**Background**

Ice rinks resurface many times a day, often late and with few staff. A builder of rink machines wants a battery-electric ice resurfacer that drives itself, yet can still be driven by a person. It will build 40 a year. The maker is a small-series vehicle builder with cutting, forming, machining, welding, painting and assembly shops. It also has regular suppliers of castings, forgings, mouldings, rubber, glass and drive parts.

**Goals**

- Shave, wash and re-wet a 60 by 30 m rink in 10 minutes, and collect the snow.
- Carry 1,000 l of water and 3 m³ of snow (1,200 kg), and empty the snow without shovelling.
- Cut up to 20 mm deep at crawling speed to level the ice.
- Leave no more than 10 mm uncut along the boards.
- Travel at 10 km/h, and climb a 10 % ramp fully laden.
- Work 2.5 h on a charge.
- Carry a driver under cover and one passenger.
- Let one person change the blade on the ice in ten minutes, without lifting gear.

**Constraints**

- Pass a gate 3.0 m wide and a door 2.8 m high. Length at most 4.9 m; height while emptying at most 3.5 m.
- Turn within a 6 m radius, measured over the whole machine.
- Empty mass at most 4.5 t.
- 80 V battery system; charging from the rink's five-pole 400 V, 32 A outlet.
- Without a driver, stop for a person ahead. Stops must also work from outside, from the driver's place and by radio, through two independent channels.
- The front left may lean on the boards with 1 kN.
- Wet surroundings, -10 to 35 °C.

---

**What one rink demands**

A 2.3 m blade with 0.2 m overlap covers 30 m in 15 passes, or 900 m. At 2.5 m/s that takes 6 minutes, and 15 turns of 10 s bring it to 8.5. A 2.5 m blade would save one pass but leave under 0.2 m each side in the gate.

Shaving 0.5 mm gives 0.9 m³ of ice, about 2.1 m³ of snow. A film of 0.3 mm takes 540 l, or 90 l/min, so the water pump is a 100 l/min unit.

Everything full, the machine weighs 3.8 + 1.0 + 1.2 + 0.2 = 6.2 t.

**Snow in front, people behind**

A bin over the rear would tip its snow onto the shaving unit. The bin therefore fills the front and tips forward, and the people sit behind it, above the conditioner. The water lies under the bin and the battery under the water, between the axles.

The snow must rise about 1.35 m. A belt at 45° would need as much length, which 4.9 m cannot spare. A vertical auger needs a 200 mm tube.

**Frame and axles**

Two S355 rails, 80 x 120 x 8, run from behind the rear axle to the nose. With 30 kN spread between the axles, each sees 15,000 x 2.02 / 8 = 3.8 kN m, or 41 MPa on 92 cm³.

A rigid front axle would lift a wheel at the ramp's edge. This one rocks 5° each way on a 45 mm pin of 42CrMo4 in bronze bushes. The pin hangs between two 60 x 60 x 5 cross members. With 15 kN in the middle of a 680 mm span, each reaches 137 MPa.

Laden, the ramp needs 6.1 kN plus about 1.2 kN of rolling drag. One driven axle peaks at 2,700 / 0.372 = 7.3 kN, which leaves nothing over. Both axles are driven, each by a 9.5 kW motor through 32:1, for 14.5 kN peak and 4.8 kN continuous.

The steering cylinder gives 15.1 kN x 0.072 m = 1.1 kN m. Turning the laden wheels at a standstill on concrete would take about 2.5 kN m, so off the ice the machine must roll while it steers.

**A blade that leaves sideways**

The blade is a plain strip of hardened O1, 46 x 4 x 2,300 and 3 kg. Bolts would mean working under the edge. Instead, seven spring cylinders of 5 kN pull a smooth clamp down on it; oil frees them, and the blade slides out through the left end plate.

The bed stands at 37° and the bevel is 27°, which leaves 10° under the edge. The beam turns about a pivot 189 mm behind the edge, so 8° gives a cut of 25 mm. The 6 kN screw actuator on a 0.35 m lever can press about 11 kN at the edge.

Two arms and a top link carry the conditioner. The link's pin slides 8 mm each way, so the runners lie flat when the frame pitches. Lifting the conditioner, taken as 620 kg with snow and ice on it, needs 3.2 kN m at the arms; the cylinders give 11.2.

**Moving the snow**

Opposed flights on the cross auger bring the shavings to paddles, which feed the vertical auger. At 1,450 rpm and one-third full, that auger lifts about 27 l/s. A 20 mm cut makes about 106 l of snow per metre, so deep cuts run at 0.25 m/s and fill the bin in under 30 m. That takes 26 of the 27 l/s, on a guessed filling that is to be tested.

The welded parts of conditioner and augers are stainless 304.

**Bin, hood and cab**

The bin is welded S235 sheet with an HDPE liner. A ramp at its mouth holds back wash water. Tipped 30°, the ramp still falls 17° outward. Load and bin need about 18 kN m; two 50 mm cylinders at 160 bar give 61 on their shortest lever.

The nose swings up with the bin's gate. At about 60 kg it needs 0.44 kN m, and its cylinders give 0.87 at 40 bar. The cab, about 170 kg, tilts with 1.0 kN m against 2.2.

Tail and cab are aluminium. Sheet of 3 mm weighs half as much as 2 mm steel. With 270 kg of cab and driver 0.65 m behind the weld, a 60 x 140 x 8 beam sees 18 MPa.

**Two tanks and forty sets of panels**

One full-width tank would let water surge across 1.4 m. Two halves cut the free-surface effect to a quarter. They are rotomoulded HDPE, joined by one manifold.

The body is 4 mm ABS, formed over tools and trimmed on a router. Pressed steel would need paired dies that 40 sets a year do not justify. Each panel is one wall without undercuts along its pull, held by screws, rubber mounts or bonded ribs. Frame parts are sawn tube and laser-cut plate, which need no tooling.

**Along the boards**

The conditioner cannot cut right to the boards. An edger slides down and out at 30°, and its cutters stop 4 mm short of the line where its rollers touch. A side brush on a leaning pivot comes down as it swings out.

**Oil, current and stopping**

One pump serves the cylinders and the brush. A 2 l accumulator is filled first and keeps steering, brakes and blade clamp alive if the pump stops. A hand pump lifts the conditioner without current.

Each 80 V motor has its own inverter and fused branch. Stop buttons, radio receiver and scanner act on a loop that drops two contactors in series and applies the parking brake. That brake grips only the rear axle, so on wet ice I count on 0.5 m/s². From 3.6 m/s, with half a second of delay, stopping then takes 14.8 m, beyond the scanner's 9 m field. Without a driver the safety controller therefore caps the speed at 2.5 m/s, for 7.5 m. The scanner looks forward, so driverless running is forward only.

Hoses reach the conditioner and cab in hanging loops. Cables to the nose run along its hinge line, where they only twist.

**Building and servicing it**

The frame is welded and painted first. Axles and battery come from below, then oil tank, valves and electrics. Tanks are lowered in, then the bin. Auger casing, conditioner and tail follow from the rear, the cab from above; bumper, nose and panels close the machine. Three red props behind the hatch lock one cylinder each of bin, hood and cab during service. Only oil holds the raised conditioner; bars pinned between lift arms and frame must secure it before anyone works beneath. Where they are pinned, clear of the arms' swing, and how thick they must be has still to be worked out; until then nobody may work under it.

**Check against the brief**

The model below still lacks ten changes: the front axle's braking in a stop, a second valve for the parking brake, the conditioner's bars, taller tanks, a higher bin, an edger that follows the boards, a bumper ahead of the nose, a guide roller farther out, sunk screws in the runners and another way to lock the beacon's set screw. All ten hold up its release. Taller tanks also raise the beams that carry the bin, and with them its pivots, the roof, the nose, the panels and the hoses; all these have to be laid out anew.

- Rink in 10 minutes: 8.5 worked; to be tested.
- Water: 1,004 l brim-full. The level probe stops earlier, so the usable amount falls slightly short: missed. The tanks must grow taller by the air above the probe's stop, and the bin must sit that much higher. How much air that is has still to be settled; each 10 mm takes 26 l.
- Snow: 2.85 m³ to the roof's ledge and roughly 0.1 under its crown. 3 m³ is nominal; narrowly missed. The bin's walls and roof must rise 30 mm: 2.06 x 1.43 x 0.03 = 0.09 m³ more. This and the taller tanks both cost view over the roof, to be checked from the driver's seat. Emptying by tipping: to be tested with wet snow.
- Cut: the edge reaches 25 mm; the pull that a 20 mm cut needs is to be tested. Uncut edge: 4 mm with the edger's rollers on the boards, but not shown in driving. The sloping slide meets the ice only with its rollers 36 mm outside the left runner, and 6 mm of drift uses up the limit; the edger must follow the boards.
- Speed: met with a driver, 13 km/h; missed without one, 9 km/h. From 10 km/h the rear brake alone needs 9.1 m, so the stop loop must brake the front axle too, for about 1 m/s² and 5.2 m. What applies that brake without current, and how its line gets past the rocking pivot, has still to be worked out. The cap may rise to 10 once tests on wet ice show a stop from there within the scanner's field. Ramp: met on peak torque, not continuously; how long the motors bear 1.5 times their rating must be worked out.
- 2.5 h: 44.8 kWh allows a mean of 18 kW. With every motor at its rating it lasts about 1.2 h. The mean draw must be summed first, then tested.
- Driver under cover and passenger: met.
- Blade change in ten minutes: to be tested.
- Gate, door and length: met, at 2.43 m wide, 2.52 m high and 4.37 m long. Emptying height: met, 3.13 m, with 0.37 m left for the higher bin.
- Turning: met, about 5.1 m.
- Mass: 3.8 t estimated; to be weighed.
- 80 V system and 400 V, 32 A socket: met.
- Stops: missed. Either of two relays drops the contactors, but one valve alone applies the parking brake; a second in series must be able to vent it too. Stopping distance to be tested on wet ice.
- 1 kN on the boards: the steel holds; its softest place is the bumper's 6 mm side, at 165 MPa if it takes the whole moment, and even S235 yields only at 235. The fatigue of its welds is not yet worked out. The guide roller's bore is only 30 mm long and its middle sits 35 mm above the push, so its tilt and wear are to be tested.
- Wet, -10 to 35 °C: to be tested, above all the charger's heat in still air.

Some weak spots stay open. The nose stands about 60 mm ahead of the bumper's foremost ribs and meets a wall first; the bumper must reach past it. The guide roller sits 0.2 m inside the left runner's line, so it touches only when the nose turns in; it must move out to that line. The runners' screw heads stand 4 mm proud and can scrape the boards, so they must be sunk. The levelling screws only carry the blade beam until the slides' bolts are tight. Thread lock must be kept off the polycarbonate relay cover and screens, and the beacon's set screw, which turns in polycarbonate too, needs another way to stay tight.

design.py (build123d, millimetres) builds the pieces and their assembly, and ends with product, the parts list, where each made piece names the folder of its shop programs. Its other words: bodies: what moves as one, the first standing still; joins: how the copies of a body hold; joints: a tree, each at 0 in the pose drawn; after: joints that move first; holds_by: the pair that keeps a setting, or hand, or load; stops: copies that meet at the end of a range; loops: pins that close a linkage; couples: gears, screws, belts and cables; rolls: how it runs on the floor; cables: drawn only; order: each copy with the way it comes from, and how far; show: about six seconds of the product at work; along: threaded on before the wire is fixed; digs: goes into the ground; carries: the load of its use; yearly: how many are made in a year; spec: the ratings, loads, sizes and flows of such a product; drives: what moves each axis; tools: tool points with their payload. Part 1 of 8:

FILE: design.py
"""Self-driving battery-electric ice resurfacer. +x is forward, +y the driver's left; the origin lies on the ice under the rear axle."""

import math
from functools import cache

from build123d import *


# ---------------------------------------------------------------- Main sizes
WHEELBASE, TRACK = 2020, 1550
TYRE_R, TYRE_W = 372, 225
SIDES = (1, -1)  # left, right
WALL = 4
SEAM, TRIM_R, BLEND = 4, 6, 12
LATTICE_Y, LATTICE_T = 850, 6  # outer face of the side frames that carry the panels
ROOF_Z, ROOF_FALL = 2005, 3  # the roof's ledge over the rear axle, and its fall toward the nose
HOOD_X, HOOD_FALL = 2236, 11  # seam between roof and hood, and the fall of the hood's top
CLEAR = {3: 3.4, 4: 4.5, 5: 5.5, 6: 6.6, 8: 9, 10: 11, 12: 13.5, 16: 17.5}  # ISO 273, medium


def sin(a):
    return math.sin(math.radians(a))


def cos(a):
    return math.cos(math.radians(a))


def tan(a):
    return math.tan(math.radians(a))


def ledge(x):
    return ROOF_Z - x * tan(ROOF_FALL)


# ---------------------------------------------------------------- Places
def ahead(x, y=0, z=0):
    """Sketch on (y, z), thickness or length toward the front."""
    return Location(Plane((x, y, z), x_dir=(0, 1, 0), z_dir=(1, 0, 0)))


def aside(x, y, z):
    """Sketch on (x, z), thickness or length toward the right."""
    return Location(Plane((x, y, z), x_dir=(1, 0, 0), z_dir=(0, -1, 0)))


def astride(y, t):
    """A plate of thickness t, sketched on (x, z), with its middle at y."""
    return aside(0, y + t / 2, 0)


def facing(point, way):
    """Own z along way: a screw's head, a lamp's lens."""
    return Location(Plane(point, x_dir=(0, 1, 0) if abs(way[0]) > 0.9 else (1, 0, 0), z_dir=way))


def aimed(start, end, y):
    """Own x from start toward end, both (x, z), own z across the machine."""
    return Location(Plane((start[0], y, start[1]), x_dir=(end[0] - start[0], 0, end[1] - start[1]), z_dir=(0, -1, 0)))


def heading(ends):
    return math.degrees(math.atan2(ends[1][1] - ends[0][1], ends[1][0] - ends[0][0]))


def grid(xs, ys, *more):
    return [(x, y, *more) for x in xs for y in ys]


def ring(d, count, *more, first=0):
    return [(d / 2 * cos(first + 360 * k / count), d / 2 * sin(first + 360 * k / count), *more) for k in range(count)]


def sized(points, d):
    return [(*p[:2], d) for p in points]


def rect(x0, y0, x1, y1):
    return [(x0, y0), (x1, y0), (x1, y1), (x0, y1)]


# ---------------------------------------------------------------- Features
def corners_of(edge):
    """In an outline a tuple is a corner, and a list holds the points that a curve passes on its way to the next corner."""
    return [Vector(*p) for item in edge for p in (item if isinstance(item, list) else [item])]


def outwards(edge):
    points = corners_of(edge)
    turn = math.copysign(1, sum(a.X * b.Y - a.Y * b.X for a, b in zip(points, points[1:] + points[:1])))
    return [Vector(b.Y - a.Y, a.X - b.X).normalized() * turn for a, b in zip(points, points[1:] + points[:1])]


def grown(edge, by):
    """An outline moved outward, by one size or by one for each side."""
    ways = outwards(edge)
    by = by if isinstance(by, list) else [by] * len(ways)
    moved = iter(tuple(p + (ways[k - 1] * by[k - 1] + ways[k] * by[k]) / (1 + ways[k - 1].dot(ways[k])))[:2] for k, p in enumerate(corners_of(edge)))
    return [[next(moved) for _ in item] if isinstance(item, list) else next(moved) for item in edge]


def outline(edge, r=0):
    """The face inside an outline, with its corners rounded by r."""
    with BuildSketch() as sketch:
        with BuildLine():
            last, through = edge[0], []
            for item in [*edge[1:], edge[0]]:
                if isinstance(item, list):
                    through = item
                    continue
                if len(through) > 1:
                    Spline(last, *through, item)
                elif through:
                    ThreePointArc(last, through[0], item)
                else:
                    Line(last, item)
                last, through = item, []
        make_face()
        if r:
            fillet(sketch.vertices(), r)
    face = sketch.face()
    return face if face.normal_at().Z > 0 else -face


def circle(d, x=0, y=0):
    return [(x - d / 2, y), [(x, y - d / 2)], (x + d / 2, y), [(x, y + d / 2)]]


def slot(x, y, d, along=0, up=0):
    """A hole of diameter d, drawn out that far to each side."""
    run = Vector(along, up)
    tip = run.normalized() * (d / 2)
    side = tip.rotate(Axis.Z, 90)
    at = lambda v: (x + v.X, y + v.Y)
    return [at(-run - side), at(run - side), [at(run + tip)], at(run + side), at(side - run), [at(-run - tip)]]


def plate(edge, t, holes=(), windows=(), r=0, window_r=0):
    """A flat piece, with holes (x, y, d) and windows."""
    with BuildPart() as part:
        extrude(outline(edge, r), t)
        for window in windows:
            extrude(outline(window, window_r), t, mode=Mode.SUBTRACT)
        for x, y, d in holes:
            with Locations((x, y, t)):
                Hole(d / 2)
    return part.part


def tangent(point, centre, r, side):
    """Where a line from point touches a circle."""
    away = Vector(*point) - Vector(*centre)
    return tuple(Vector(*centre) + away.normalized().rotate(Axis.Z, side * math.degrees(math.acos(r / away.length))) * r)[:2]


def lug(eye, r, bore, foot, t):
    """A plate from its foot, given anticlockwise, out to a round eye."""
    a, b = tangent(foot[-1], eye, r, 1), tangent(foot[0], eye, r, -1)
    tip = Vector(*eye) + (Vector(*b) - Vector(*a)).rotate(Axis.Z, -90).normalized() * r
    return plate([*foot, a, [tuple(tip)[:2]], b], t, [(*eye, bore)])


def link(length, r, bore, t):
    return plate([(0, -r), (length, -r), [(length + r, 0)], (length, r), (0, r), [(-r, 0)]], t, [(0, 0, bore), (length, 0, bore)])


def bored(part, holes):
    """Holes (mouth, way, d, depth) in a piece."""
    with BuildPart() as drilled:
        add(part)
        for mouth, way, d, depth in holes:
            with Locations(facing(mouth, way)):
                Cylinder(d / 2, depth, align=(Align.CENTER, Align.CENTER, Align.MIN), mode=Mode.SUBTRACT)
    return drilled.part


def tube(w, h, wall, length, mitres=(0, 0)):
    """Hollow section along z. A mitre moves that end by its tangent times x."""
    with BuildPart() as part:
        with BuildSketch(Plane.XY.offset(-w)):
            RectangleRounded(w, h, 2 * wall)
            RectangleRounded(w - 2 * wall, h - 2 * wall, wall, mode=Mode.SUBTRACT)
        extrude(amount=length + 2 * w)
        for z, mitre, keep in zip((0, length), mitres, (Keep.TOP, Keep.BOTTOM)):
            split(bisect_by=Plane((0, 0, z), z_dir=(-sin(mitre), 0, cos(mitre))), keep=keep)
    return part.part


def pipe(d, wall, length):
    with BuildPart() as part:
        with BuildSketch():
            Circle(d / 2)
            if wall:
                Circle(d / 2 - wall, mode=Mode.SUBTRACT)
        extrude(amount=length)
    return part.part


def turned(profile, r=0):
    """A round piece from its half section (radius, z)."""
    with BuildPart() as part:
        revolve(Plane.XZ * outline(profile, r), Axis.Z)
    return part.part


def folded(line, t, r, width, holes=(), cuts=()):
    """Sheet bent along a line of (x, y) corners, its thickness on the line's left, r inside each bend, width along z."""
    points = [Vector(*p) for p in line]
    ways = [(b - a).normalized() for a, b in zip(points, points[1:])]
    lefts = [Vector(-w.Y, w.X) for w in ways]
    others = [p + (m + n) * (t / (1 + m.dot(n))) for p, m, n in zip(points, lefts[:1] + lefts, lefts + lefts[-1:])]
    with BuildPart() as part:
        with BuildSketch() as sketch:
            add(outline([tuple(p)[:2] for p in points + others[::-1]]))
            for k in range(1, len(points) - 1):
                inner, outer = (others[k], points[k]) if ways[k - 1].cross(ways[k]).Z > 0 else (points[k], others[k])
                fillet(sketch.vertices().sort_by_distance(inner)[0], r)
                fillet(sketch.vertices().sort_by_distance(outer)[0], r + t)
        extrude(amount=width)
        for cut in cuts:
            add(cut, mode=Mode.SUBTRACT)
    return bored(part.part, holes)


def bent(path, d, wall, r):
    """Round tube through the corners of path."""
    with BuildPart() as part:
        with BuildLine() as line:
            FilletPolyline(*path, radius=r)
        with BuildSketch(Plane(path[0], z_dir=Vector(path[1]) - Vector(path[0]))):
            Circle(d / 2)
            if wall:
                Circle(d / 2 - wall, mode=Mode.SUBTRACT)
        sweep(path=line.wire())
    return part.part


def block(x0, y0, z0, x1, y1, z1, r=0):
    with BuildPart() as part:
        with Locations(((x0 + x1) / 2, (y0 + y1) / 2, (z0 + z1) / 2)):
            Box(abs(x1 - x0), abs(y1 - y0), abs(z1 - z0))
        if r:
            fillet(part.edges(), r)
    return part.part


def rod(start, way, d, length):
    with BuildPart() as part:
        with Locations(facing(start, way)):
            Cylinder(d / 2, length, align=(Align.CENTER, Align.CENTER, Align.MIN))
    return part.part


def sector(r, mid, half, z0, z1):
    """What a window takes out of a shell about z."""
    return Pos(0, 0, z0) * Rot(0, 0, mid) * plate([(0, 0), (r * cos(half), -r * sin(half)), [(r, 0)], (r * cos(half), r * sin(half))], z1 - z0)


def joined(*bodies, less=()):
    with BuildPart() as part:
        for body in bodies:
            add(body)
        for body in less:
            add(body, mode=Mode.SUBTRACT)
    return part.part


def common(*bodies):
    with BuildPart() as part:
        add(bodies[0])
        for body in bodies[1:]:
            add(body, mode=Mode.INTERSECT)
    return part.part


def lofted(sections, ruled=False):
    with BuildPart() as part:
        add(Solid.make_loft([s.outer_wire() for s in sections], ruled))
    return part.part


def blend(inset, ridge, r=BLEND):
    """The radius of a ridge or a valley, at that depth in a panel's wall."""
    return r - inset if ridge else r - WALL + inset


def swell(at, foot, top, z0, z1, inset=0, sunk=False, r=BLEND):
    """A raised or sunk field of a panel, from the outline foot at z0 to top at z1; inset gives its inner face."""
    low, high = corners_of(foot), corners_of(top)
    runs = [abs((low[k] - high[k] + low[k + 1 - len(low)] - high[k + 1 - len(low)]).dot(way)) / 2 for k, way in enumerate(outwards(foot))]
    by = [inset * math.tan(math.atan2(abs(z1 - z0), run) / 2) * (1 if sunk else -1) for run in runs]
    with BuildPart() as part:
        add(lofted([Pos(0, 0, z - inset) * outline(grown(edge, by)) for edge, z in ((foot, z0), (top, z1))], True))
        fillet([e for e in part.edges() if abs((e @ 0.5).Z - z0 + inset) > 0.01], blend(inset, not sunk, r))
    return at * part.part


def relieved(skin, inset, raised=(), sunk=(), r=BLEND):
    """Fields on a skin, each blended into it."""
    with BuildPart() as part:
        add(skin)
        for field, mode in [*[(f, Mode.ADD) for f in raised], *[(f, Mode.SUBTRACT) for f in sunk]]:
            add(field, mode=mode)
            fillet(part.edges(Select.NEW), blend(inset, mode == Mode.SUBTRACT, r))
    return part.part


def eased(edge, r=TRIM_R):
    """The face inside an outline, with its corners rounded for the router's cutter."""
    face = outline(edge)
    ways = lambda v: [e.tangent_at(0 if (e @ 0 - Vector(v)).length < 0.01 else 1) for e in face.edges() if min((e @ 0 - Vector(v)).length, (e @ 1 - Vector(v)).length) < 0.01]
    return face.fillet_2d(r, corners) if (corners := [v for v in face.vertices() if abs(ways(v)[0].dot(ways(v)[-1])) < cos(12)]) else face


def panel(skin, edge, holes=(), windows=(), r=TRIM_R):
    """A formed panel, pulled along z: the wall of skin inside an outline. It keeps its outline and its inner solid, the shape of the forming tool."""
    inside = skin(WALL)
    trim = eased(edge, r) - [*[eased(window) for window in windows], *[Face(Wire.make_circle(d / 2, Plane((x, y, 0)))) for x, y, d in holes]] if holes or windows else eased(edge, r)
    with BuildPart() as part:
        extrude(trim, 1200, both=True)
        add(skin(0), mode=Mode.INTERSECT)
        add(inside, mode=Mode.SUBTRACT)
    part.part.inside, part.part.trim = inside, trim
    return part.part


def seen(at, edge):
    """An outline of points on the machine, as seen along the z of the frame at."""
    flat = lambda p: tuple(Plane(at).to_local_coords(Vector(p)))[:2]
    return [[flat(p) for p in item] if isinstance(item, list) else flat(item) for item in edge]


ROOF_AT = Pos(0, 0, ROOF_Z) * Rot(0, ROOF_FALL, 0)
UP, DOWN, FORE, AFT, LEFT, RIGHT = (0, 0, 1), (0, 0, -1), (1, 0, 0), (-1, 0, 0), (0, 1, 0), (0, -1, 0)

# ================================================================ Side panels, outlines in (x, z)
FLANK_Y, FLANK_DEPTH = 873, 665  # the widest line of the side, and its depth under the roof's ledge
FLANK_UP, FLANK_DOWN = [(20000, 1.2), (900, 12), (150, 36)], (60000, 1.3)  # (radius, angle) of the arcs above and below it
FLARE_Y, POCKET_Y, DIMPLE_D, DIMPLE_MOUTH = 912, 859, 26, 66
SIDE_AT = {1: facing((0, 0, 0), LEFT) * Rot(0, 0, 180), -1: aside(0, 0, 0)}

NOSE_EDGE = [(2560, 334), (2500, 930), (2463, 1095), (2385, 1443), (HOOD_X, round(ledge(HOOD_X)) - 2)]
MAIN_SEAM = [(1578, 903), (1555, 1200), (1568, 1538), (1578, round(ledge(1578)) - 2)]
REAR_SEAM = [(566, 1724), (660, round(ledge(660)) - 2)]
BAND_KINK, BAND_MID, BAND_REAR = (1855, 1452), (1090, 1660), (250, 1740)
BAND_FOOT = [(2190, 1102), (1960, 1126), (1760, 1172)]
FLARE_TOP = [(1927, 925), (2196, 868), (2380, 735), (2480, 530)]
FLARE_FOOT = (2515, 334)
FRONT_ARCH = [(2440, 535), (2335, 735), (2165, 838), (1990, 868), (1820, 812), (1680, 675), (1598, 520)]
ARCH_FOOT = (2478, 334)
SILL_Z = {1: 447, -1: 238}
WAIST = {1: [(1274, 657), (673, 657), (352, 1088)], -1: [(1295, 657), (710, 657), (356, 1082)]}
TAIL_EDGE = {1: [(-286, 712), (-229, 1309), (-135, 1732), (-55, round(ledge(-55)) - 2)], -1: [(-84, 816), (-76, 1265), (-64, 1742), (-30, round(ledge(-30)) - 2)]}
REAR_ARCH = {1: [(427, 447), [(372, 592)], (259, 730), [(100, 806), (-81, 820), (-212, 772)]], -1: [(453, 238), (453, 458), [(377, 641)], (200, 778), [(55, 815)]]}
WAIST_TOP = {1: [(1247, 1204), (898, 1172), (614, 1130)], -1: (439, 1230)}
PILLAR_EDGE = [(-412, 500), (-450, 500), (-546, 645), (-272, 800), (-255, 1083), (-293, 1736)]
HATCH_EDGE = [(627, 1165), (562, 1080), (737, 868), (1335, 864), (1425, 975), (1462, 1075), (1415, 1150)]
VENT_SLOT = [(-45, 880), (60, 872), (75, 1170), (-15, 1190)]
FILLER_AT, FILLER_D = (514, 577), 84
SIDE_LAMP, SOCKET_AT = (36, 1006), (-165, 960)
SILL_POCKETS = [1215, 1040]  # left sill
FLAP_EDGE, FLAP_SCREWS = [(692, SILL_Z[1]), (692, 614), (872, 614), (985, SILL_Z[1])], [(765, 526), (835, 526)]
FLAP_POCKET = [(722, 486), (912, 486), (858, 566), (722, 566)]
FLARE_POCKET = [(1625, 780), (1534, 830), (1440, 735), (1520, 675)]  # behind the front wheel
STEP_GROOVE = (650, 412, 1380, 492)  # right sill
BAND_SCREWS = [(2400, 1150), (1610, 1250), (1455, 1270), (1095, 1278), (700, 1278), (330, 1190), (5, 1330)]  # each into a rubber mount
UPPER_SCREWS = {"front": [(2310, 1500), (1625, 1580)], "middle": [(1515, 1612), (630, 1768)], "rear": [(15, 1785)]}  # in dimples
PANEL_MOUNTS = BAND_SCREWS + [  # the other rubber mounts are bonded to the panels, and come off with their nuts
    (1900, 1505), (1090, 1712), (515, 1777), (250, 1790), (1615, 1460), (2335, 1392), (0, 1680), (1460, 1495),
    (2420, 1030), (1625, 1130), (2462, 850), (1370, 585), (1040, 590), (645, 630), (1440, 790), (410, 900),
]
QUARTER_MOUNTS = {1: [(-180, 1220), (240, 1050), (190, 965)], -1: [(170, 1090), (190, 965), (-215, 1795), (-120, 1795)]}
WAIST_SCREWS, PILLAR_SCREWS = [(1490, 930), (1265, 715), (730, 715), (470, 1050)], [(-150, 960), (-150, 1290), (-160, 1690)]


def side_screws(side):
    """They go into the side frame."""
    return WAIST_SCREWS + sum(UPPER_SCREWS.values(), []) + (PILLAR_SCREWS if side < 0 else FLAP_SCREWS)


def side_mounts(side, high):
    """Near the flank's widest line stand the high mounts."""
    return [(x, z) for x, z in PANEL_MOUNTS + QUARTER_MOUNTS[side] if (-660 < z - ledge(x) + FLANK_DEPTH < 378) == high]


def flank_y(x, z):
    """Near the flank's widest line, where the formed sheet stays a little thicker than its wall."""
    above = z - ledge(x) + FLANK_DEPTH
    return FLANK_Y + 0.07 - above**2 / (2 * (FLANK_UP[0] if above > 0 else FLANK_DOWN)[0])


def handed(side, edge):
    """An outline in (x, z) as the panels of that side see it."""
    flip = lambda p: (-side * p[0], *p[1:])
    return [[flip(p) for p in item] if isinstance(item, list) else flip(item) for item in edge]


@cache
def flank(side, inset):
    """The crowned side with its shoulder, which falls with the roof."""
    with BuildPart() as part:
        with BuildSketch(Plane(ROOF_AT * ahead(-800 - inset))):
            with BuildLine():
                start = (side * (FLANK_Y - inset), -FLANK_DEPTH)
                low = JernArc(start, (0, -1), FLANK_DOWN[0] - inset, -side * FLANK_DOWN[1])
                arc = None
                for radius, angle in FLANK_UP:
                    arc = JernArc(arc @ 1 if arc else start, arc % 1 if arc else (0, 1), radius - inset, side * angle)
                top, foot, back = arc @ 1, low @ 1, side * (20 - inset)
                Polyline(top, (top.X - side * 60, top.Y + 40), (back, top.Y + 40 + 3 * inset), (back, foot.Y - 20 - inset), foot)
            make_face()
        extrude(amount=3900 + 2 * inset)
    return part.part


FLARES = {  # outlines at the flank and at the lip
    "front": ([(2535, 150), [(2530, 334), (2495, 535), (2392, 746), (2203, 884)], (1927, 940), (1570, 918), (1365, 680), (1450, 150)],
              [(2495, 190), [(2490, 334), (2455, 535), (2348, 740), (2175, 850)], (1935, 888), (1740, 835), (1565, 600), (1535, 190)]),
    "rear": ([(560, 150), (640, 560), (400, 850), (125, 900), [(-130, 880), (-330, 770)], (-500, 540), (-500, 150)],
             [(485, 190), (490, 480), (335, 745), (110, 838), [(-105, 842), (-290, 745)], (-435, 520), (-435, 190)]),
}
WAIST_FIELD = {  # outlines at the flank and at the floor
    1: ([(1546, 1180), (1567, 912), (1268, 667), (680, 667), (368, 1082), [(900, 1160)]], [(1526, 1080), (1545, 925), (1258, 688), (700, 688), (425, 1062), [(900, 1090)]]),
    -1: ([(1546, 1191), (1567, 912), (1289, 667), (717, 667), (370, 1083), (446, 1220)], [(1526, 1172), (1545, 925), (1278, 688), (722, 688), (420, 1075), (470, 1198)]),
}


def dimple(inset):
    wider = inset * math.tan(math.atan2(32, (DIMPLE_MOUTH - DIMPLE_D) / 2) / 2)
    with BuildPart() as part:
        with Locations((0, 0, -inset)):
            Cone(DIMPLE_D / 2 + wider, DIMPLE_MOUTH / 2 + wider, 32, align=(Align.CENTER, Align.CENTER, Align.MIN))
        fillet(part.edges().sort_by(Axis.Z)[0], blend(inset, False))
    return part.part


def side_skin(side, inset, screws=(), flares=(), pockets=(), recess=None):
    """One side as a solid: the flank, flared round the wheels, sunk at the waist and in the sill, dimpled for its screws."""
    at, floor = SIDE_AT[side], LATTICE_Y + WALL
    field = lambda foot, top, z0, z1, sunk=False: swell(at, handed(side, foot), handed(side, top), z0, z1, inset, sunk)
    sunk = [field(p, grown(p, -16), 874, POCKET_Y, True) for p in pockets] + ([field(*recess, 876, floor, True)] if recess else [])
    sunk += [field(FLARE_POCKET, grown(FLARE_POCKET, -30), 906, POCKET_Y, True)] if "front" in flares else []
    dimples = [at * Pos(x, z, floor) * dimple(inset) for x, z in handed(side, [] if recess else screws)]
    return relieved(flank(side, inset), inset, [field(*FLARES[name], 858, FLARE_Y) for name in flares], sunk + dimples)


def side_panel(side, edge, screws=(), holes=(), windows=(), **relief):
    skin = lambda inset: SIDE_AT[side].inverse() * side_skin(side, inset, screws, **relief)
    return panel(skin, handed(side, grown(edge, -SEAM / 2)), handed(side, [*sized(screws, CLEAR[8]), *holes]), [handed(side, w) for w in windows])


def make_upper_front_panel(side):
    return side_panel(side, [NOSE_EDGE[3], NOSE_EDGE[4], MAIN_SEAM[3], MAIN_SEAM[2], BAND_KINK], UPPER_SCREWS["front"])


def make_upper_middle_panel(side):
    return side_panel(side, [MAIN_SEAM[2], MAIN_SEAM[3], REAR_SEAM[1], REAR_SEAM[0], [BAND_MID]], UPPER_SCREWS["middle"])


def make_upper_rear_panel(side):
    return side_panel(side, [REAR_SEAM[0], REAR_SEAM[1], TAIL_EDGE[side][3], TAIL_EDGE[side][2], [BAND_REAR]], UPPER_SCREWS["rear"])


def make_front_band_panel(side):
    return side_panel(side, [NOSE_EDGE[2], NOSE_EDGE[3], BAND_KINK, MAIN_SEAM[2], MAIN_SEAM[1], BAND_FOOT[::-1]], holes=sized(BAND_SCREWS[:2], CLEAR[8]))


def make_rear_band_panel(side):
    top = [MAIN_SEAM[1], MAIN_SEAM[2], [BAND_MID], REAR_SEAM[0], [BAND_REAR], TAIL_EDGE[side][2], TAIL_EDGE[side][1], WAIST[side][2]]
    return side_panel(side, top + [WAIST_TOP[1][::-1] if side > 0 else WAIST_TOP[-1]], holes=sized(BAND_SCREWS[2:], CLEAR[8]))


def make_fender_panel(side):
    return side_panel(side, [*NOSE_EDGE[:3], BAND_FOOT, MAIN_SEAM[1], MAIN_SEAM[0], FLARE_TOP[0], FLARE_TOP[1:], FLARE_FOOT])


def make_waist_panel(side):
    """The right one has the opening of the inspection hatch."""
    edge = [MAIN_SEAM[0], MAIN_SEAM[1], WAIST_TOP[side], *WAIST[side][::-1]]
    return side_panel(side, edge, WAIST_SCREWS, windows=[HATCH_EDGE] if side < 0 else [], recess=WAIST_FIELD[side])


def make_sill_panel(side):
    """The front wheel's flare and the sill."""
    front = [ARCH_FOOT, FLARE_FOOT, FLARE_TOP[:0:-1], FLARE_TOP[0], MAIN_SEAM[0], *WAIST[side]]
    if side > 0:
        pockets = [[(x - 55, 490), (x + 90, 490), (x + 55, 562), (x - 90, 562)] for x in SILL_POCKETS]
        return side_panel(1, front + REAR_ARCH[1][2::-1] + FLAP_EDGE + [(1568, SILL_Z[1]), FRONT_ARCH[::-1]], holes=[(*FILLER_AT, FILLER_D)], flares=FLARES, pockets=pockets)
    return side_panel(-1, front + REAR_ARCH[-1][3::-1] + [(1562, SILL_Z[-1]), FRONT_ARCH[::-1]], flares=FLARES, pockets=[rect(*STEP_GROOVE)])


def make_sill_flap():
    """It opens on the brush's cylinder."""
    return side_panel(1, FLAP_EDGE, FLAP_SCREWS, recess=(FLAP_POCKET, grown(FLAP_POCKET, -18)))


def make_quarter_panel(side):
    # Over the rear wheel: the left one has lamp and socket, the right one a slot. A seam parts each from its sill
    edge = [REAR_ARCH[side][-2], WAIST[side][2], TAIL_EDGE[side][1], TAIL_EDGE[side][0], REAR_ARCH[side][-1][::-1]]
    return side_panel(side, edge, holes=[(*SIDE_LAMP, 60), (*SOCKET_AT, 80)] if side > 0 else [], windows=[VENT_SLOT] if side < 0 else [], flares=["rear"])


def make_pillar_panel():
    return side_panel(-1, [*PILLAR_EDGE, *TAIL_EDGE[-1][2::-1], [(-230, 745), (-345, 625)]], PILLAR_SCREWS, flares=["rear"])


def make_pillar_cap():
    return side_panel(-1, [TAIL_EDGE[-1][2], PILLAR_EDGE[-1], (-262, 1800), (-283, 1930), (-255, 2005), (-170, 2018), TAIL_EDGE[-1][3]])


# ================================================================ Roof, in the plane of its ledge
HOOD_TOP_AT = Pos(HOOD_X, 0, ledge(HOOD_X)) * Rot(0, HOOD_FALL, 0)
ROOF_HALF, SPINE_HALF, ROOF_SEAMS = 806, 335, [-40, 660, 1580, HOOD_X / cos(ROOF_FALL)]
ROOF_ROWS = [(-120, 755, 36), (660, 755, 62), (1580, 755, 56), (2360, 755, 20)]  # (x, half width, height) of the crown
HOOD_TOP_ROWS = [(-112, 820, 32.3), (460, 490, 7)]
ROOF_SCREW_Y, ROOF_SCREWS = 775, [[140, 600], [720, 1120, 1520], [1640, 2060]]
MIRROR_X, MIRROR_SCREWS = 1830, (26, -26)
HINGE_Y, HINGE_NOTCH = 640, 70  # the hood's hinges
HUMP = (55, 54, 8)  # on the hood: start behind the seam, height and fall
ROOF_VENTS, DOME_X, PLINTH_H, DOME_H = [(90, 520), (700, 1120)], 830, 95, 150
HOOD_TOP_EDGE = [(SEAM, -ROOF_HALF), (50, -803), (304, -662), (322, -636), [(422, 0)], (322, 636), (304, 662), (50, 803), (SEAM, ROOF_HALF)]


def crown(rows, inset, lift):
    """Ledge, crown and the middle that is raised by lift."""
    sections = []
    for x, half, high in rows:
        left = [(900, WALL), (half, WALL), [(half * y, WALL + high * h) for y, h in ((0.94, 0.33), (0.86, 0.55), (0.79, 0.68))], (SPINE_HALF + 16, WALL + 0.9 * high), (SPINE_HALF, WALL + 0.92 * high + lift)]
        edge = grown([(900, -100), *left, [(0, WALL + high + lift)], *[p[::-1] if isinstance(p, list) else p for p in handed(1, left)[::-1]], (-900, -100)], -inset)
        with BuildSketch() as section:
            add(outline([(edge[0][0], -100 - inset), *edge[1:-1], (edge[-1][0], -100 - inset)]))
            for k, ridge in ((2, False), (4, False), (5, True)):
                fillet([section.vertices().sort_by_distance(edge[j])[0] for j in (k, -k - 1)], blend(inset, ridge, 2 * BLEND))
        sections.append(ahead(x) * section.face())
    return lofted(sections)


def hump(at, length, inset):
    """The cover of a hinge, which runs out along the x of its top."""
    return swell(at, rect(-20, -112, length + 110, 112), rect(0, -62, length, 62), -62, 0, inset)


def oval(rear, fore, half):
    return [(DOME_X - rear, -half), [(DOME_X + fore / 2, -half * 0.9)], (DOME_X + fore, -half / 2), (DOME_X + fore, half / 2), [(DOME_X + fore / 2, half * 0.9)], (DOME_X - rear, half)]


@cache
def roof_skin(k, inset):
    """The crowned roof with its louvre humps; the middle panel has the antenna's plinth, the front one the hinges' covers."""
    flat = Location()
    vents = [swell(flat, rect(x0 - 42, -682, x1 + 42, -370), rect(x0 + 25, -590, x1 - 25, -535), 10, 92, inset) for x0, x1 in ROOF_VENTS[k : k + 1]]
    dome = [swell(flat, oval(150, 360, 170), oval(115, 300, 135), 55, PLINTH_H, inset)] if k == 1 else []
    humps = [hump(Pos(ROOF_SEAMS[3] + 60, s * HINGE_Y, 56) * Rot(0, -5, 180), 500, inset) for s in SIDES if k == 2]
    return relieved(crown(ROOF_ROWS, inset, 10), inset, vents + dome + humps)


def roof_panel(k, notches=(), more=(), holes=()):
    edge = grown(rect(ROOF_SEAMS[k], -ROOF_HALF - SEAM / 2, ROOF_SEAMS[k + 1], ROOF_HALF + SEAM / 2), -SEAM / 2)
    slots = [rect(x0 + 35, -634, x1 - 35, -600) for x0, x1 in ROOF_VENTS if ROOF_SEAMS[k] < x0 < ROOF_SEAMS[k + 1]]
    return panel(lambda inset: roof_skin(k, inset), edge, grid([*ROOF_SCREWS[k], *more], (ROOF_SCREW_Y, -ROOF_SCREW_Y), CLEAR[8]) + list(holes), [*slots, *notches])


def make_rear_roof_panel():
    return roof_panel(0)


def make_middle_roof_panel():
    return roof_panel(1, holes=[(DOME_X, 0, 16)])


def make_front_roof_panel():
    return roof_panel(2, [rect(ROOF_SEAMS[3] - HINGE_NOTCH, s * HINGE_Y - 42, ROOF_SEAMS[3] + 10, s * HINGE_Y + 42) for s in SIDES], [MIRROR_X + x for x in MIRROR_SCREWS])


@cache
def hood_top_skin(inset):
    return relieved(crown(HOOD_TOP_ROWS, inset, 8), inset, [hump(Pos(-HUMP[0], s * HINGE_Y, HUMP[1]) * Rot(0, HUMP[2], 0), 280, inset) for s in SIDES])


def make_hood_top():
    return panel(hood_top_skin, HOOD_TOP_EDGE, windows=[rect(-10, s * HINGE_Y - 42, HINGE_NOTCH, s * HINGE_Y + 42) for s in SIDES])


# ================================================================ Nose
CHEEK_YAW, FRONT_YAW, CREASE_R = 59, 9, 70  # directions that the two faces of a corner look in, and the round between them
CORNER_ROWS = [(250, 2072, 2845), (460, 2064, 2900), (930, 2042, 2900), (1440, 1980, 2785), (1960, 1853, 2570)]  # (z, reach of the cheek, reach of the front)
CORNER_AT = {s: Location(Plane((2600, s * 700, 1200), x_dir=(sin(CHEEK_YAW), -s * cos(CHEEK_YAW), 0), z_dir=(510 * cos(CHEEK_YAW), s * 510 * sin(CHEEK_YAW), 62))) for s in SIDES}
NOSE_R, NOSE_CENTRE, SHIELD_H = 3000, (-96, 0, 590), 16  # the nose is part of a ball
NOSE_AT = Pos(NOSE_CENTRE) * Rot(0, 90 - 15, 0) * Pos(0, 0, NOSE_R)
NOSE_SEAM = [(2866, 441, 928), (2731, 555, 1440), (2556, 642, 1816)]
GRILLE_X, GRILLE_Z, GRILLE_HALF = 2874, (762, 922), (412, 437)
CHIN_X, CHIN_HALF, CHIN_SENSORS = 2880, (322, 368), [(-265, 610), (265, 610)]
LAMPS, MARKER = [(470, 545), (485, 680)], (628, 700)  # (y, z)
STRIP_ENDS, STRIP_W, STRIP_DEPTH = [(396, 945), (532, 1520)], 84, 11


def on_front(y, z):
    """The point of a corner's upright front."""
    return ((CORNER_ROWS[1][2] - abs(y) * sin(FRONT_YAW)) / cos(FRONT_YAW), y, z)


def front_way(side):
    return (cos(FRONT_YAW), side * sin(FRONT_YAW), 0)


def on_nose(y, z, r=NOSE_R):
    return Vector(NOSE_CENTRE[0] + math.sqrt(r**2 - y**2 - (z - NOSE_CENTRE[2]) ** 2), y, z)


def corner_reach(column, inset):
    """The reaches of one face of a corner, row by row, at its inside."""
    slants = [math.hypot(b[0] - a[0], b[column] - a[column]) / (b[0] - a[0]) for a, b in zip(CORNER_ROWS, CORNER_ROWS[1:])]
    return [row[column] - inset * min(slants[max(k - 1, 0) : k + 1]) for k, row in enumerate(CORNER_ROWS)]


@cache
def corner_skin(side, inset):
    """A front corner: cheek and front, folded at three heights, and cut back by the flank."""
    r, centres = CREASE_R - inset, []
    for (z, _, _), cheek, front in zip(CORNER_ROWS, corner_reach(1, inset), corner_reach(2, inset)):
        x, y = (front - r) * sin(CHEEK_YAW) - (cheek - r) * sin(FRONT_YAW), (cheek - r) * cos(FRONT_YAW) - (front - r) * cos(CHEEK_YAW)
        centres.append(Vector(x / sin(CHEEK_YAW - FRONT_YAW), side * y / sin(CHEEK_YAW - FRONT_YAW), z))
    at = lambda yaw, along=0: (r * cos(yaw) - along * sin(yaw), side * (r * sin(yaw) + along * cos(yaw)))
    section = outline([(-900 - inset, at(FRONT_YAW, -520 - inset)[1]), at(FRONT_YAW, -520 - inset), at(FRONT_YAW), [at((FRONT_YAW + CHEEK_YAW) / 2)], at(CHEEK_YAW), at(CHEEK_YAW, 900 + inset)])
    return common(joined(*[Solid.extrude(Pos(a) * section, b - a) for a, b in zip(centres, centres[1:])]), flank(side, inset))


def corner_holes(side):
    """For the lamps, in the corner's own frame."""
    local = Plane(CORNER_AT[side])
    way = local.to_local_coords(local.origin - Vector(front_way(side)))
    return [(local.to_local_coords(Vector(on_front(side * y, z))) - way, tuple(way), 21, WALL + 2) for y, z in [*LAMPS, MARKER]]


def make_corner(side):
    rear = [(x + SEAM / 2, y, z) for (x, z), y in zip(NOSE_EDGE, (865, 871, 872, 872, 812))]
    top = [(2238, 815, 1881), (2290, 812, 1871), (2533, 676, 1822), (2554, 647, 1818)]
    inner = [(x, y + 5, z) for x, y, z in NOSE_SEAM[1::-1]] + [on_front(GRILLE_HALF[0] + 3, GRILLE_Z[0]), on_front(CHIN_HALF[1] + 4, GRILLE_Z[0] - 4), on_front(CHIN_HALF[0] + 4, 462)]
    foot = [(2862, 440, 452), (2830, 500, 345), (2800, 700, 338), (2770, 745, 338)]
    edge = [rear[0], rear[1], rear[3], *top, *inner, *foot]
    shell = panel(lambda inset: CORNER_AT[side].inverse() * corner_skin(side, inset), seen(CORNER_AT[side], [(x, side * y, z) for x, y, z in edge]), r=9)
    part = bored(shell, corner_holes(side))
    part.inside, part.trim = shell.inside, shell.trim
    return part


def strip_at(side):
    """The flat seat of a light strip."""
    low, high = (on_nose(side * y, z, NOSE_R - STRIP_DEPTH) for y, z in STRIP_ENDS)
    return Location(Plane((low + high) / 2, x_dir=high - low, z_dir=(low + high) / 2 - Vector(NOSE_CENTRE)))


@cache
def nose_skin(inset):
    """The bowed nose with its raised shield and the seats of the light strips."""
    ball = lambda r: Pos(0, 0, -NOSE_R) * Rot(0, -90, 0) * Rot(0, 0, -20) * Solid.make_sphere(r, angle1=-20, angle2=20, angle3=40)
    shield = seen(NOSE_AT, [on_nose(y, z) for y, z in [(-205, 1045), (205, 1045), (455, 1900), (-455, 1900)]])
    with BuildPart() as raised:
        add(swell(Location(), grown(shield, 135), grown(shield, -45), -180, 30, inset))
        add(ball(NOSE_R + SHIELD_H - inset), mode=Mode.INTERSECT)
        fillet(raised.edges(Select.NEW), blend(inset, True))
    seat = rect(-330, -STRIP_W / 2 - 30, 310, STRIP_W / 2 + 30)
    seats = [swell(NOSE_AT.inverse() * strip_at(s) * Pos(0, s * -22), grown(seat, 70), seat, 40, 0, inset, True) for s in SIDES]
    return relieved(ball(NOSE_R - inset), inset, [raised.part], seats)


def make_nose_panel():
    left = [(x, y - 3, z) for x, y, z in NOSE_SEAM]
    right = [(x, -y, z) for x, y, z in left[::-1]]
    return panel(nose_skin, seen(NOSE_AT, [*left, [(2630, 0, 1811)], *right, [(2890, 0, 928)]]), sized(seen(NOSE_AT, [(strip_at(s) * Pos(0, 0, -WALL / 2)).position for s in SIDES]), 14))


@cache
def chin_skin(inset):
    edge = grown([(2700, 200), (CHIN_X - 75, 200), (CHIN_X - 22, 440), (CHIN_X, 468), (CHIN_X, 900), (2700, 900)], -inset)
    edge[0], edge[-1] = (2700 - inset, edge[0][1]), (2700 - inset, edge[-1][1])
    return ahead(CHIN_X).inverse() * astride(0, 1300) * plate(edge, 1300)


def make_chin_panel():
    """Under the grille; its lip runs out beneath the corners."""
    half = [(478, 345), (428, 446), (CHIN_HALF[0] - 6, 456), (CHIN_HALF[1] - 2, GRILLE_Z[0] - SEAM)]
    return panel(chin_skin, half + [(-y, z) for y, z in half[::-1]], sized(CHIN_SENSORS, 22))


# ================================================================ Hubcap and passenger's side
CAP_D, CAP_SPOKES, CAP_Y = 560, 9, 890


@cache
def hubcap_skin(inset):
    profile = grown([(-8, -30), (320, -30), (320, WALL), (258, WALL), (243, 16), (228, 13), (95, 22), (76, 32), (58, 32), (42, 20), (-8, 20)], -inset)[2:-1]
    with BuildPart() as dish:
        with BuildSketch(Plane.XZ) as section:
            add(outline([(0, -30 - inset), (profile[0][0], -30 - inset), *profile, (0, 20 - inset)]))
            for corner, ridge in zip(profile[1:], (False, True, False, False, True, True, False)):
                fillet(section.vertices().sort_by_distance(corner)[0], blend(inset, ridge, 10))
        revolve(axis=Axis.Z)
    spoke = swell(Location(), [(100, -20), (218, -42), (218, 42), (100, 20)], [(124, -7), (200, -19), (200, 19), (124, 7)], 10, 32, inset, r=8)
    return relieved(dish.part, inset, [Rot(0, 0, 360 * (k + 0.5) / CAP_SPOKES) * spoke for k in range(CAP_SPOKES)], r=8)


def make_hubcap():
    return panel(hubcap_skin, circle(CAP_D), [(0, 0, CLEAR[10])])


GUARD_Y = 890  # the passenger's side wall
GUARD_EDGE = [(-610, 806), (-613, 1100), (-675, 1416), (-817, 1434), (-1265, 1455), (-1235, 1150), (-1177, 883), (-1075, 800)]
GUARD_INSET = [(-1160, 1350), (-855, 1274), (-782, 975), (-1105, 1128)]
GUARD_SCREWS = [(-758, 1352), (-682, 876), (-1085, 902), (-1000, 1378)]


@cache
def guard_skin(inset):
    flat = Location()
    cushion = swell(flat, grown(GUARD_EDGE, 12), grown(GUARD_EDGE, -22), WALL - 2, 26, inset)
    dimples = [Pos(x, z, WALL) * dimple(inset) for x, z in GUARD_SCREWS]
    pocket = swell(flat, grown(GUARD_INSET, 28), grown(GUARD_INSET, 6), 30, 14, inset, True)
    return relieved(joined(block(-1400, 700, -40 - inset, -500, 1550, WALL - inset - 1), cushion), inset, sunk=[pocket, *dimples])


def make_guard_panel():
    return panel(guard_skin, GUARD_EDGE, sized(GUARD_SCREWS, CLEAR[8]))


def make_guard_inset():
    return plate(GUARD_INSET, 3, r=12)


# ================================================================ Standard parts, pins and bushes
HEXAGON = {8: (13, 5.3), 10: (16, 6.4), 12: (18, 7.5), 16: (24, 10)}  # ISO 4017: across flats, height of head
BUTTON = {3: (5.6, 2.4), 6: (10.5, 3.3), 8: (14, 4.4)}
PIN_D, PIN_GRIP, LUG_T, LUG_R, EYE_W = 16, 47, 8, 22, 30  # cylinder pins
PIVOT_D, PIVOT_GRIP, CHEEK_T, CHEEK_R = 25, 92, 15, 35  # main pivots
BOSS_D, BOSS_L, BUSH_D, PLAY, CLIP_T = 50, 61, 32, 0.2, 1.3
DOWEL_D, SHAFT_D, SHAFT_L = 8, 28, 50  # the motors' shafts are ordered cross-drilled
LOCK_NUTS = {8: (13, 6.8, 9.2), 12: (18, 10.8, 14.4), 20: (30, 18, 24)}  # ISO 7040: across flats, hexagon, overall
RIVET, RIVET_L = {6: 9, 8: 11, 10: 13, 12: 16}, {6: 14, 8: 19, 10: 24, 12: 22}  # blind rivet nuts for thin walls: hole and length
LONG_RIVET_L = {8: 30, 10: 27}  # for walls of 8; the M8 has a closed end
BUTTON_HOLE = 22.5  # IEC 60947-5-1, D22


def hexagon(flats, height):
    with BuildPart() as part:
        with BuildSketch():
            RegularPolygon(flats / 2, 6, major_radius=False)
        extrude(amount=height)
    return part.part


@cache
def make_bolt(d, length):
    return joined(hexagon(*HEXAGON[d]), turned([(0, 0), (0, -length), (d / 2 - 0.6, -length), (d / 2, 0.6 - length), (d / 2, 0)]))


@cache
def make_screw(d, length):
    head, high = BUTTON[d]
    body = turned([(0, -length), (d / 2 - 0.5, -length), (d / 2, 0.5 - length), (d / 2, 0), (head / 2, 0), (head / 2, 0.15 * high), [(0.4 * head, 0.65 * high)], (0.21 * head, high), (0, high)])
    return joined(body, less=[Pos(0, 0, high / 2) * hexagon(0.6 * d, high)])


@cache
def make_lock_nut(d):
    flats, body, high = LOCK_NUTS[d]
    return joined(hexagon(flats, body), rod((0, 0, body), UP, 0.9 * flats, high - body), less=[rod((0, 0, 0), UP, d, high)])


@cache
def make_panel_nut(d, high):
    return joined(hexagon(30, high), less=[rod((0, 0, 0), UP, d, high)])


@cache
def make_rivet_nut(d, long=False):
    length = (LONG_RIVET_L if long else RIVET_L)[d]
    end = [(d / 2, 2 - length), (0, 2 - length), (0, -length)] if long and d == 8 else [(d / 2, -length)]
    return turned([(d / 2, 0), *end, (RIVET[d] / 2 - 0.5, -length), (RIVET[d] / 2, 0.5 - length), (RIVET[d] / 2, 0)])


@cache
def make_panel_screw():
    """ISO 7380-2: its flange covers a wide hole, in which a plastic panel can grow."""
    return joined(Pos(0, 0, 1.2) * make_screw(6, 11.2), pipe(13.6, 0, 1.2))


@cache
def make_set_screw():
    return joined(turned([(0, -6), (2, -6), (3, -5), (3, 0), (0, 0)]), less=[Pos(0, 0, -2) * hexagon(3, 2)])


def make_wide_washer():
    return pipe(24, 7.8, 2)


@cache
def make_grommet(d):
    """Pushed into a hole of that diameter."""
    return turned([(d / 2 - 4, -8), (d / 2 + 0.2, -8), (d / 2 + 0.2, 0), (d / 2 + 4, 0), (d / 2 + 4, 3), (d / 2 - 4, 3)])


@cache
def make_clip():
    return plate(circle(23), CLIP_T, [(0, 0, 12)], [rect(0, -5.1, 13, 5.1)])


@cache
def make_spring_pin():
    """ISO 8752, as it sits in its hole."""
    r = DOWEL_D / 2 + 0.04
    return joined(turned([(2.5, 0), (3.5, 0), (r, 1.5), (r, 48.5), (3.5, 50), (2.5, 50)]), less=[block(0, -0.4, 0, 5, 0.4, 50)])


@cache
def make_cylinder_pin():
    r, half = (PIN_D - PLAY) / 2, PIN_GRIP / 2
    groove = [(r, -half - 1.7), (6, -half - 1.7), (6, -half - 0.2), (r, -half - 0.2)]
    return turned([(0, -half - 6), (r - 1, -half - 6), (r, -half - 5), *groove, (r, half), (11, half), (11, half + 4), (0, half + 4)])


@cache
def make_pivot_pin(grip):
    """Its nut seats on the shoulder, and leaves the cheeks free."""
    r, half = (PIVOT_D - PLAY) / 2, grip / 2
    thread = [(8.5, -half - 27), (10, -half - 25.5), (10, -half - 4.2), (8.4, -half - 4.2), (8.4, -half - 0.2)]
    return turned([(0, -half - 27), *thread, (r - 0.5, -half - 0.2), (r, -half + 0.3), (r, half), (17, half), (17, half + 7), (0, half + 7)])


def sleeve(d, bore, length):
    return turned([(bore / 2 + 0.5, -length / 2), (d / 2 - 0.5, -length / 2), (d / 2, 0.5 - length / 2), (d / 2, length / 2), (bore / 2, length / 2), (bore / 2, 0.5 - length / 2)])


@cache
def make_pivot_boss():
    return sleeve(BOSS_D - 0.2, BUSH_D, BOSS_L)


@cache
def make_pivot_bush():
    return sleeve(BUSH_D + 0.09, PIVOT_D, BOSS_L - 1)


def clipped(pins):
    return [at * Pos(0, 0, -PIN_GRIP / 2 - 0.3 - CLIP_T) for at in pins]


def nutted(pins, grip=PIVOT_GRIP):
    return [at * Pos(0, 0, -grip / 2 - 0.2) * Rot(180, 0, 0) for at in pins]


def doweled(at):
    return at * Pos(0, -25, 0) * Rot(-90, 0, 0)


def across(point, y, head):
    """A pin through (x, z) with its middle at y, and its head to that side."""
    return facing((point[0], y, point[1]), (0, head, 0))


def forks(ys, t=LUG_T, gap=EYE_W + 1):
    """Two plates sketched on (x, z) at each y."""
    return [astride(y + s * (gap + t) / 2, t) for y in ys for s in SIDES]


def cheeks(ys):
    return forks(ys, CHEEK_T, BOSS_L + 1)


def heads(at, points, z=0):
    """Screws on the face z of the frame at."""
    return [at * Pos(p[0], p[1], z) for p in points]


def under(at, points, z=0):
    return [at * Pos(p[0], p[1], z) * Rot(180, 0, 0) for p in points]


def through(points, z, d, depth, way=UP):
    return [((p[0], p[1], z), way, d, depth) for p in points]


# ================================================================ Bought drives
def make_barrel(bore, rod_d, ends, back, stroke, port=70):
    """A cylinder from its base eye along x, with a valve block for its twin hose and a pipe to the rod's end. As drawn, its rod can still go in by back."""
    length = barrel_length(stroke)
    out = bore / 2 + 10
    ports = [block(port - 14, 0, -11, port + 14, out + 8, 11), *[rod((x, 0, 0), LEFT, 14, out + 6) for x in (64, length - 32)], rod((64, out, 0), FORE, 8, length - 96)]
    return joined(Pos(0, 0, -EYE_W / 2) * pipe(2 * LUG_R - 4, 0, EYE_W), block(10, -12, -12, 46, 12, 12), rod((42, 0, 0), FORE, bore + 10, length - 42), *ports,
                  less=[rod((0, 0, -20), UP, PIN_D, 40), rod((52, 0, 0), FORE, bore, stroke + 22), rod((52, 0, 0), FORE, rod_d + 0.1, length)])


def barrel_length(stroke):
    return stroke + 130


def make_piston_rod(bore, rod_d, ends, back, *_):
    length, piston = math.dist(*ends), 53 + back
    return joined(Pos(length, 0, -EYE_W / 2) * pipe(2 * LUG_R - 4, 0, EYE_W), rod((piston, 0, 0), FORE, rod_d, length - piston - 12), rod((piston, 0, 0), FORE, bore - 0.1, 20), less=[rod((length, 0, -20), UP, PIN_D, 40)])


MOTORS = {"traction": (190, 340, 200), "cross": (150, 290, 170), "vertical": (170, 270, 250), "edger": (150, 200, 170), "pump": (150, 210, 170)}  # frame, length, square flange
FLANGE_T = 15
PILOTS, PILOT_H = {"traction": 110, "vertical": 190}, 4  # spigots of the motors whose shafts have a further bearing


def motor_feet(kind, *more):
    a = MOTORS[kind][2] / 2 - 17
    return grid((a, -a), (a, -a), *more)


def spigot(d, high):
    return turned([(d / 2 - 12, -high), (d / 2 - 1, -high), (d / 2, 1 - high), (d / 2, 0), (d / 2 - 12, 0)])


def make_stator(kind):
    """Flange face at z = 0 and the finned frame above it, with terminal box and encoder cap; the shaft points down."""
    d, length, flange = MOTORS[kind]
    with BuildPart() as part:
        with BuildSketch():
            RectangleRounded(flange, flange, 14)
            with Locations(*motor_feet(kind)):
                Circle(CLEAR[10] / 2, mode=Mode.SUBTRACT)
        extrude(amount=FLANGE_T)
        with BuildSketch(Plane.XY.offset(FLANGE_T)):
            Circle(d / 2 - 8)
            with PolarLocations(d / 2 - 6, 20):
                Rectangle(12, 5)
        extrude(amount=length - FLANGE_T - 25)
        add(rod((0, 0, length - 25), UP, d - 40, 25))
        add(block(d / 2 - 14, -35, length - 125, d / 2 + 26, 35, length - 45, 4))
        add(rod((0, 0, 30), UP, 0.62 * d + 1, length - 70), mode=Mode.SUBTRACT)
        if kind in PILOTS:
            add(spigot(PILOTS[kind] - 0.05, PILOT_H))
        add(rod((0, 0, -PILOT_H), UP, SHAFT_D + 0.1, length - 12 + PILOT_H), mode=Mode.SUBTRACT)
    return part.part


def make_rotor(kind):
    d, length, _ = MOTORS[kind]
    cross = [] if kind == "traction" else [rod((0, -20, -DOWEL_AT), LEFT, DOWEL_D, 40)]
    return joined(rod((0, 0, -SHAFT_L), UP, SHAFT_D, length + SHAFT_L - 13), rod((0, 0, 30.5), UP, 0.62 * d, length - 71), less=cross)


DOWEL_AT = 22  # the cross pin of a motor's shaft, from its flange


def feet(size, at=(0, 0), *more):
    """The screws of a boxed unit."""
    return [(at[0] + x, at[1] + y, *more) for x, y in grid((size[0] / 2 + 10, -size[0] / 2 - 10), (size[1] / 2 - 15, 15 - size[1] / 2) if size[1] > 165 else (0,))]

def power_studs(size, count):
    return [(36 * (k - (count - 1) / 2), size[1] / 2 - 24, size[2] + 20) for k in range(count)]


def boxed(size, plugs=1, studs=0):
    """A sealed unit on a base flange, with its keyed plugs, and a booted stud for each heavy core."""
    w, d, h = size
    sockets = [block(x - 14, -d / 2 + 8, h - 2, x + 14, -d / 2 + 30, h + 14, 3) for x in [40 * (k - (plugs - 1) / 2) for k in range(plugs)]]
    return joined(plate(rect(-w / 2 - 20, -d / 2, w / 2 + 20, d / 2), 4, feet(size, (0, 0), CLEAR[6]), r=6), Pos(0, 0, 4) * plate(rect(-w / 2, -d / 2, w / 2, d / 2), h - 4, r=8), *sockets, *[rod(p, DOWN, 28, 22) for p in power_studs(size, studs)])


def studded(profile, d=12, length=12):
    """A round fitting on a threaded stem."""
    return turned([(0, -length), (d / 2, -length), (d / 2, 0), *profile])


# ================================================================ Frame
RAIL_Y, RAIL_W, RAIL_H, RAIL_X = 380, 80, 120, (-200, 2560)
DECK_Z = 590  # top of rails, cross members and outriggers
RAIL_Z, RAIL_IN, RAIL_OUT, FRAME_HALF = DECK_Z - RAIL_H, RAIL_Y - RAIL_W / 2, RAIL_Y + RAIL_W / 2, LATTICE_Y - LATTICE_T
BOX = 60  # cross members, outriggers and posts
REAR_BEAM, HOOP_BEAM, FRONT_BEAM = (-170, 790), (120, 940), (2400, 820)  # (x, underside)
REAR_BEAM_H, FRONT_BEAM_W = 120, 80
STRAP_XS, RAM_X = (620, 1500), 1250
ROCK_Z, END_T = 490, 15
ROCK_D, ROCK_GRIP, ROCK_CHEEK_T, ROCK_HEAD_T, ROCK_SCREWS = 45, 240, 25, 8, grid((31, -31), (0,))  # the front axle's pivot
ROCK_BUSH_D, ROCK_BUSH_L, ROCK_COLLAR_T = 55, 50, 5
ROCK_AT, ROCK_BOSS_HALF = facing((WHEELBASE, 0, ROCK_Z), AFT), ROCK_GRIP / 2 - ROCK_CHEEK_T - ROCK_COLLAR_T - 0.5
BUMPER_Z, BUMPER_BOLTS = 268, grid((52, -52), (42, -42))
AXLE_BOLTS, SEAT_T = grid((72, -72), (28, -28)), 20
BATTERY = (540, -800, 205, 1500, 415, RAIL_Z - SEAT_T)
BATTERY_EARS, BATTERY_BOLTS = grid((BATTERY[0] - 35, BATTERY[3] + 35), (RAIL_Y, -RAIL_Y)), [(0, 22), (0, -22)]
TAIL_Y, TAIL_BOLTS, TAIL_PAD_T = 560, grid((52, -52), (56, -56)), 20
TAIL_BEAM_H, TAIL_PLATE = 140, rect(-72, -76, 72, 76)
AUGER_X, AUGER_Y, COLLAR_BOLTS = -420, -200, (70, -70)
OIL_XS, OIL_FOOT_Y, STRAP_FOOT_Y = (-60, HOOP_BEAM[0]), 315, 748
PANEL_BOLT_YS, PANEL_BOLT_Z = (-700, -500, -290, 150), HOOP_BEAM[1] + BOX / 2
PANEL_POST_YS, PANEL_POST_L, PANEL_TOP_Z = (-700, 150), 820, 1797
PANEL_BOLTS = [(-y, PANEL_BOLT_Z) for y in PANEL_BOLT_YS] + [(-y, PANEL_TOP_Z) for y in PANEL_POST_YS]
COLUMN_X, COLUMN_BOLTS = 1375, grid((66, -66), (32, -32))
ARM_PIVOT, LINK_PIVOT, LINK_Y, LIFT_BASE = (-275, 520), (-260, 595), 100, (-245, 1000)  # the conditioner rises by its rear
BIN_PIVOT, BIN_PIVOT_Y, RAM_Y, RAM_BASE = (FRONT_BEAM[0], 967), 500, 765, (RAM_X, 632)


def make_rail(side):
    """The left one carries the edger's column."""
    holes = [((RAIL_W / 2, z, COLUMN_X + x - RAIL_X[0]), AFT, RIVET[10], 8) for x, z in COLUMN_BOLTS] if side > 0 else []
    return bored(tube(RAIL_W, RAIL_H, 8, RAIL_X[1] - RAIL_X[0]), holes)


def top_holes(h, half, ys, d, wall=5):
    """Holes in the top of a tube that runs from y = half to the right."""
    return [((0, h / 2, half - y), RIGHT, d, wall) for y in ys]


def make_cross_member():
    return tube(BOX, BOX, 5, 2 * RAIL_IN)


def make_rear_cross_member():
    return bored(make_cross_member(), top_holes(BOX, RAIL_IN, [AUGER_Y + y for y in COLLAR_BOLTS], RIVET[10]))


def make_tank_cross_member():
    return bored(make_cross_member(), top_holes(BOX, RAIL_IN, (OIL_FOOT_Y, -OIL_FOOT_Y), RIVET[8]))


def make_manifold_cross_member():
    return bored(make_cross_member(), [((-BOX / 2, 0, RAIL_IN - y), FORE, RIVET[6], 5) for y, _ in feet(MANIFOLD)])


def make_ram_outrigger():
    return tube(BOX, BOX, 5, FRAME_HALF - RAIL_OUT)


def make_outrigger():
    return bored(make_ram_outrigger(), top_holes(BOX, FRAME_HALF, [STRAP_FOOT_Y], RIVET[8]))


def outriggers(xs):
    return [Rot(0, 0, 90 - 90 * s) * aside(s * x, FRAME_HALF, DECK_Z - BOX / 2) for x in xs for s in SIDES]


def make_post(beam):
    return tube(BOX, BOX, 5, beam[1] - DECK_Z)


def make_rear_beam():
    return bored(tube(BOX, REAR_BEAM_H, 8, 2 * FRAME_HALF), top_holes(REAR_BEAM_H, FRAME_HALF, [AUGER_Y + y for y in COLLAR_BOLTS], RIVET[10], 8))


def make_tail_pad():
    return plate(TAIL_PLATE, TAIL_PAD_T, sized(TAIL_BOLTS, 12), r=8)


def make_hoop_beam():
    return bored(tube(BOX, BOX, 5, 2 * FRAME_HALF), [((-BOX / 2, 0, FRAME_HALF - y), FORE, RIVET[8], 5) for y in PANEL_BOLT_YS])
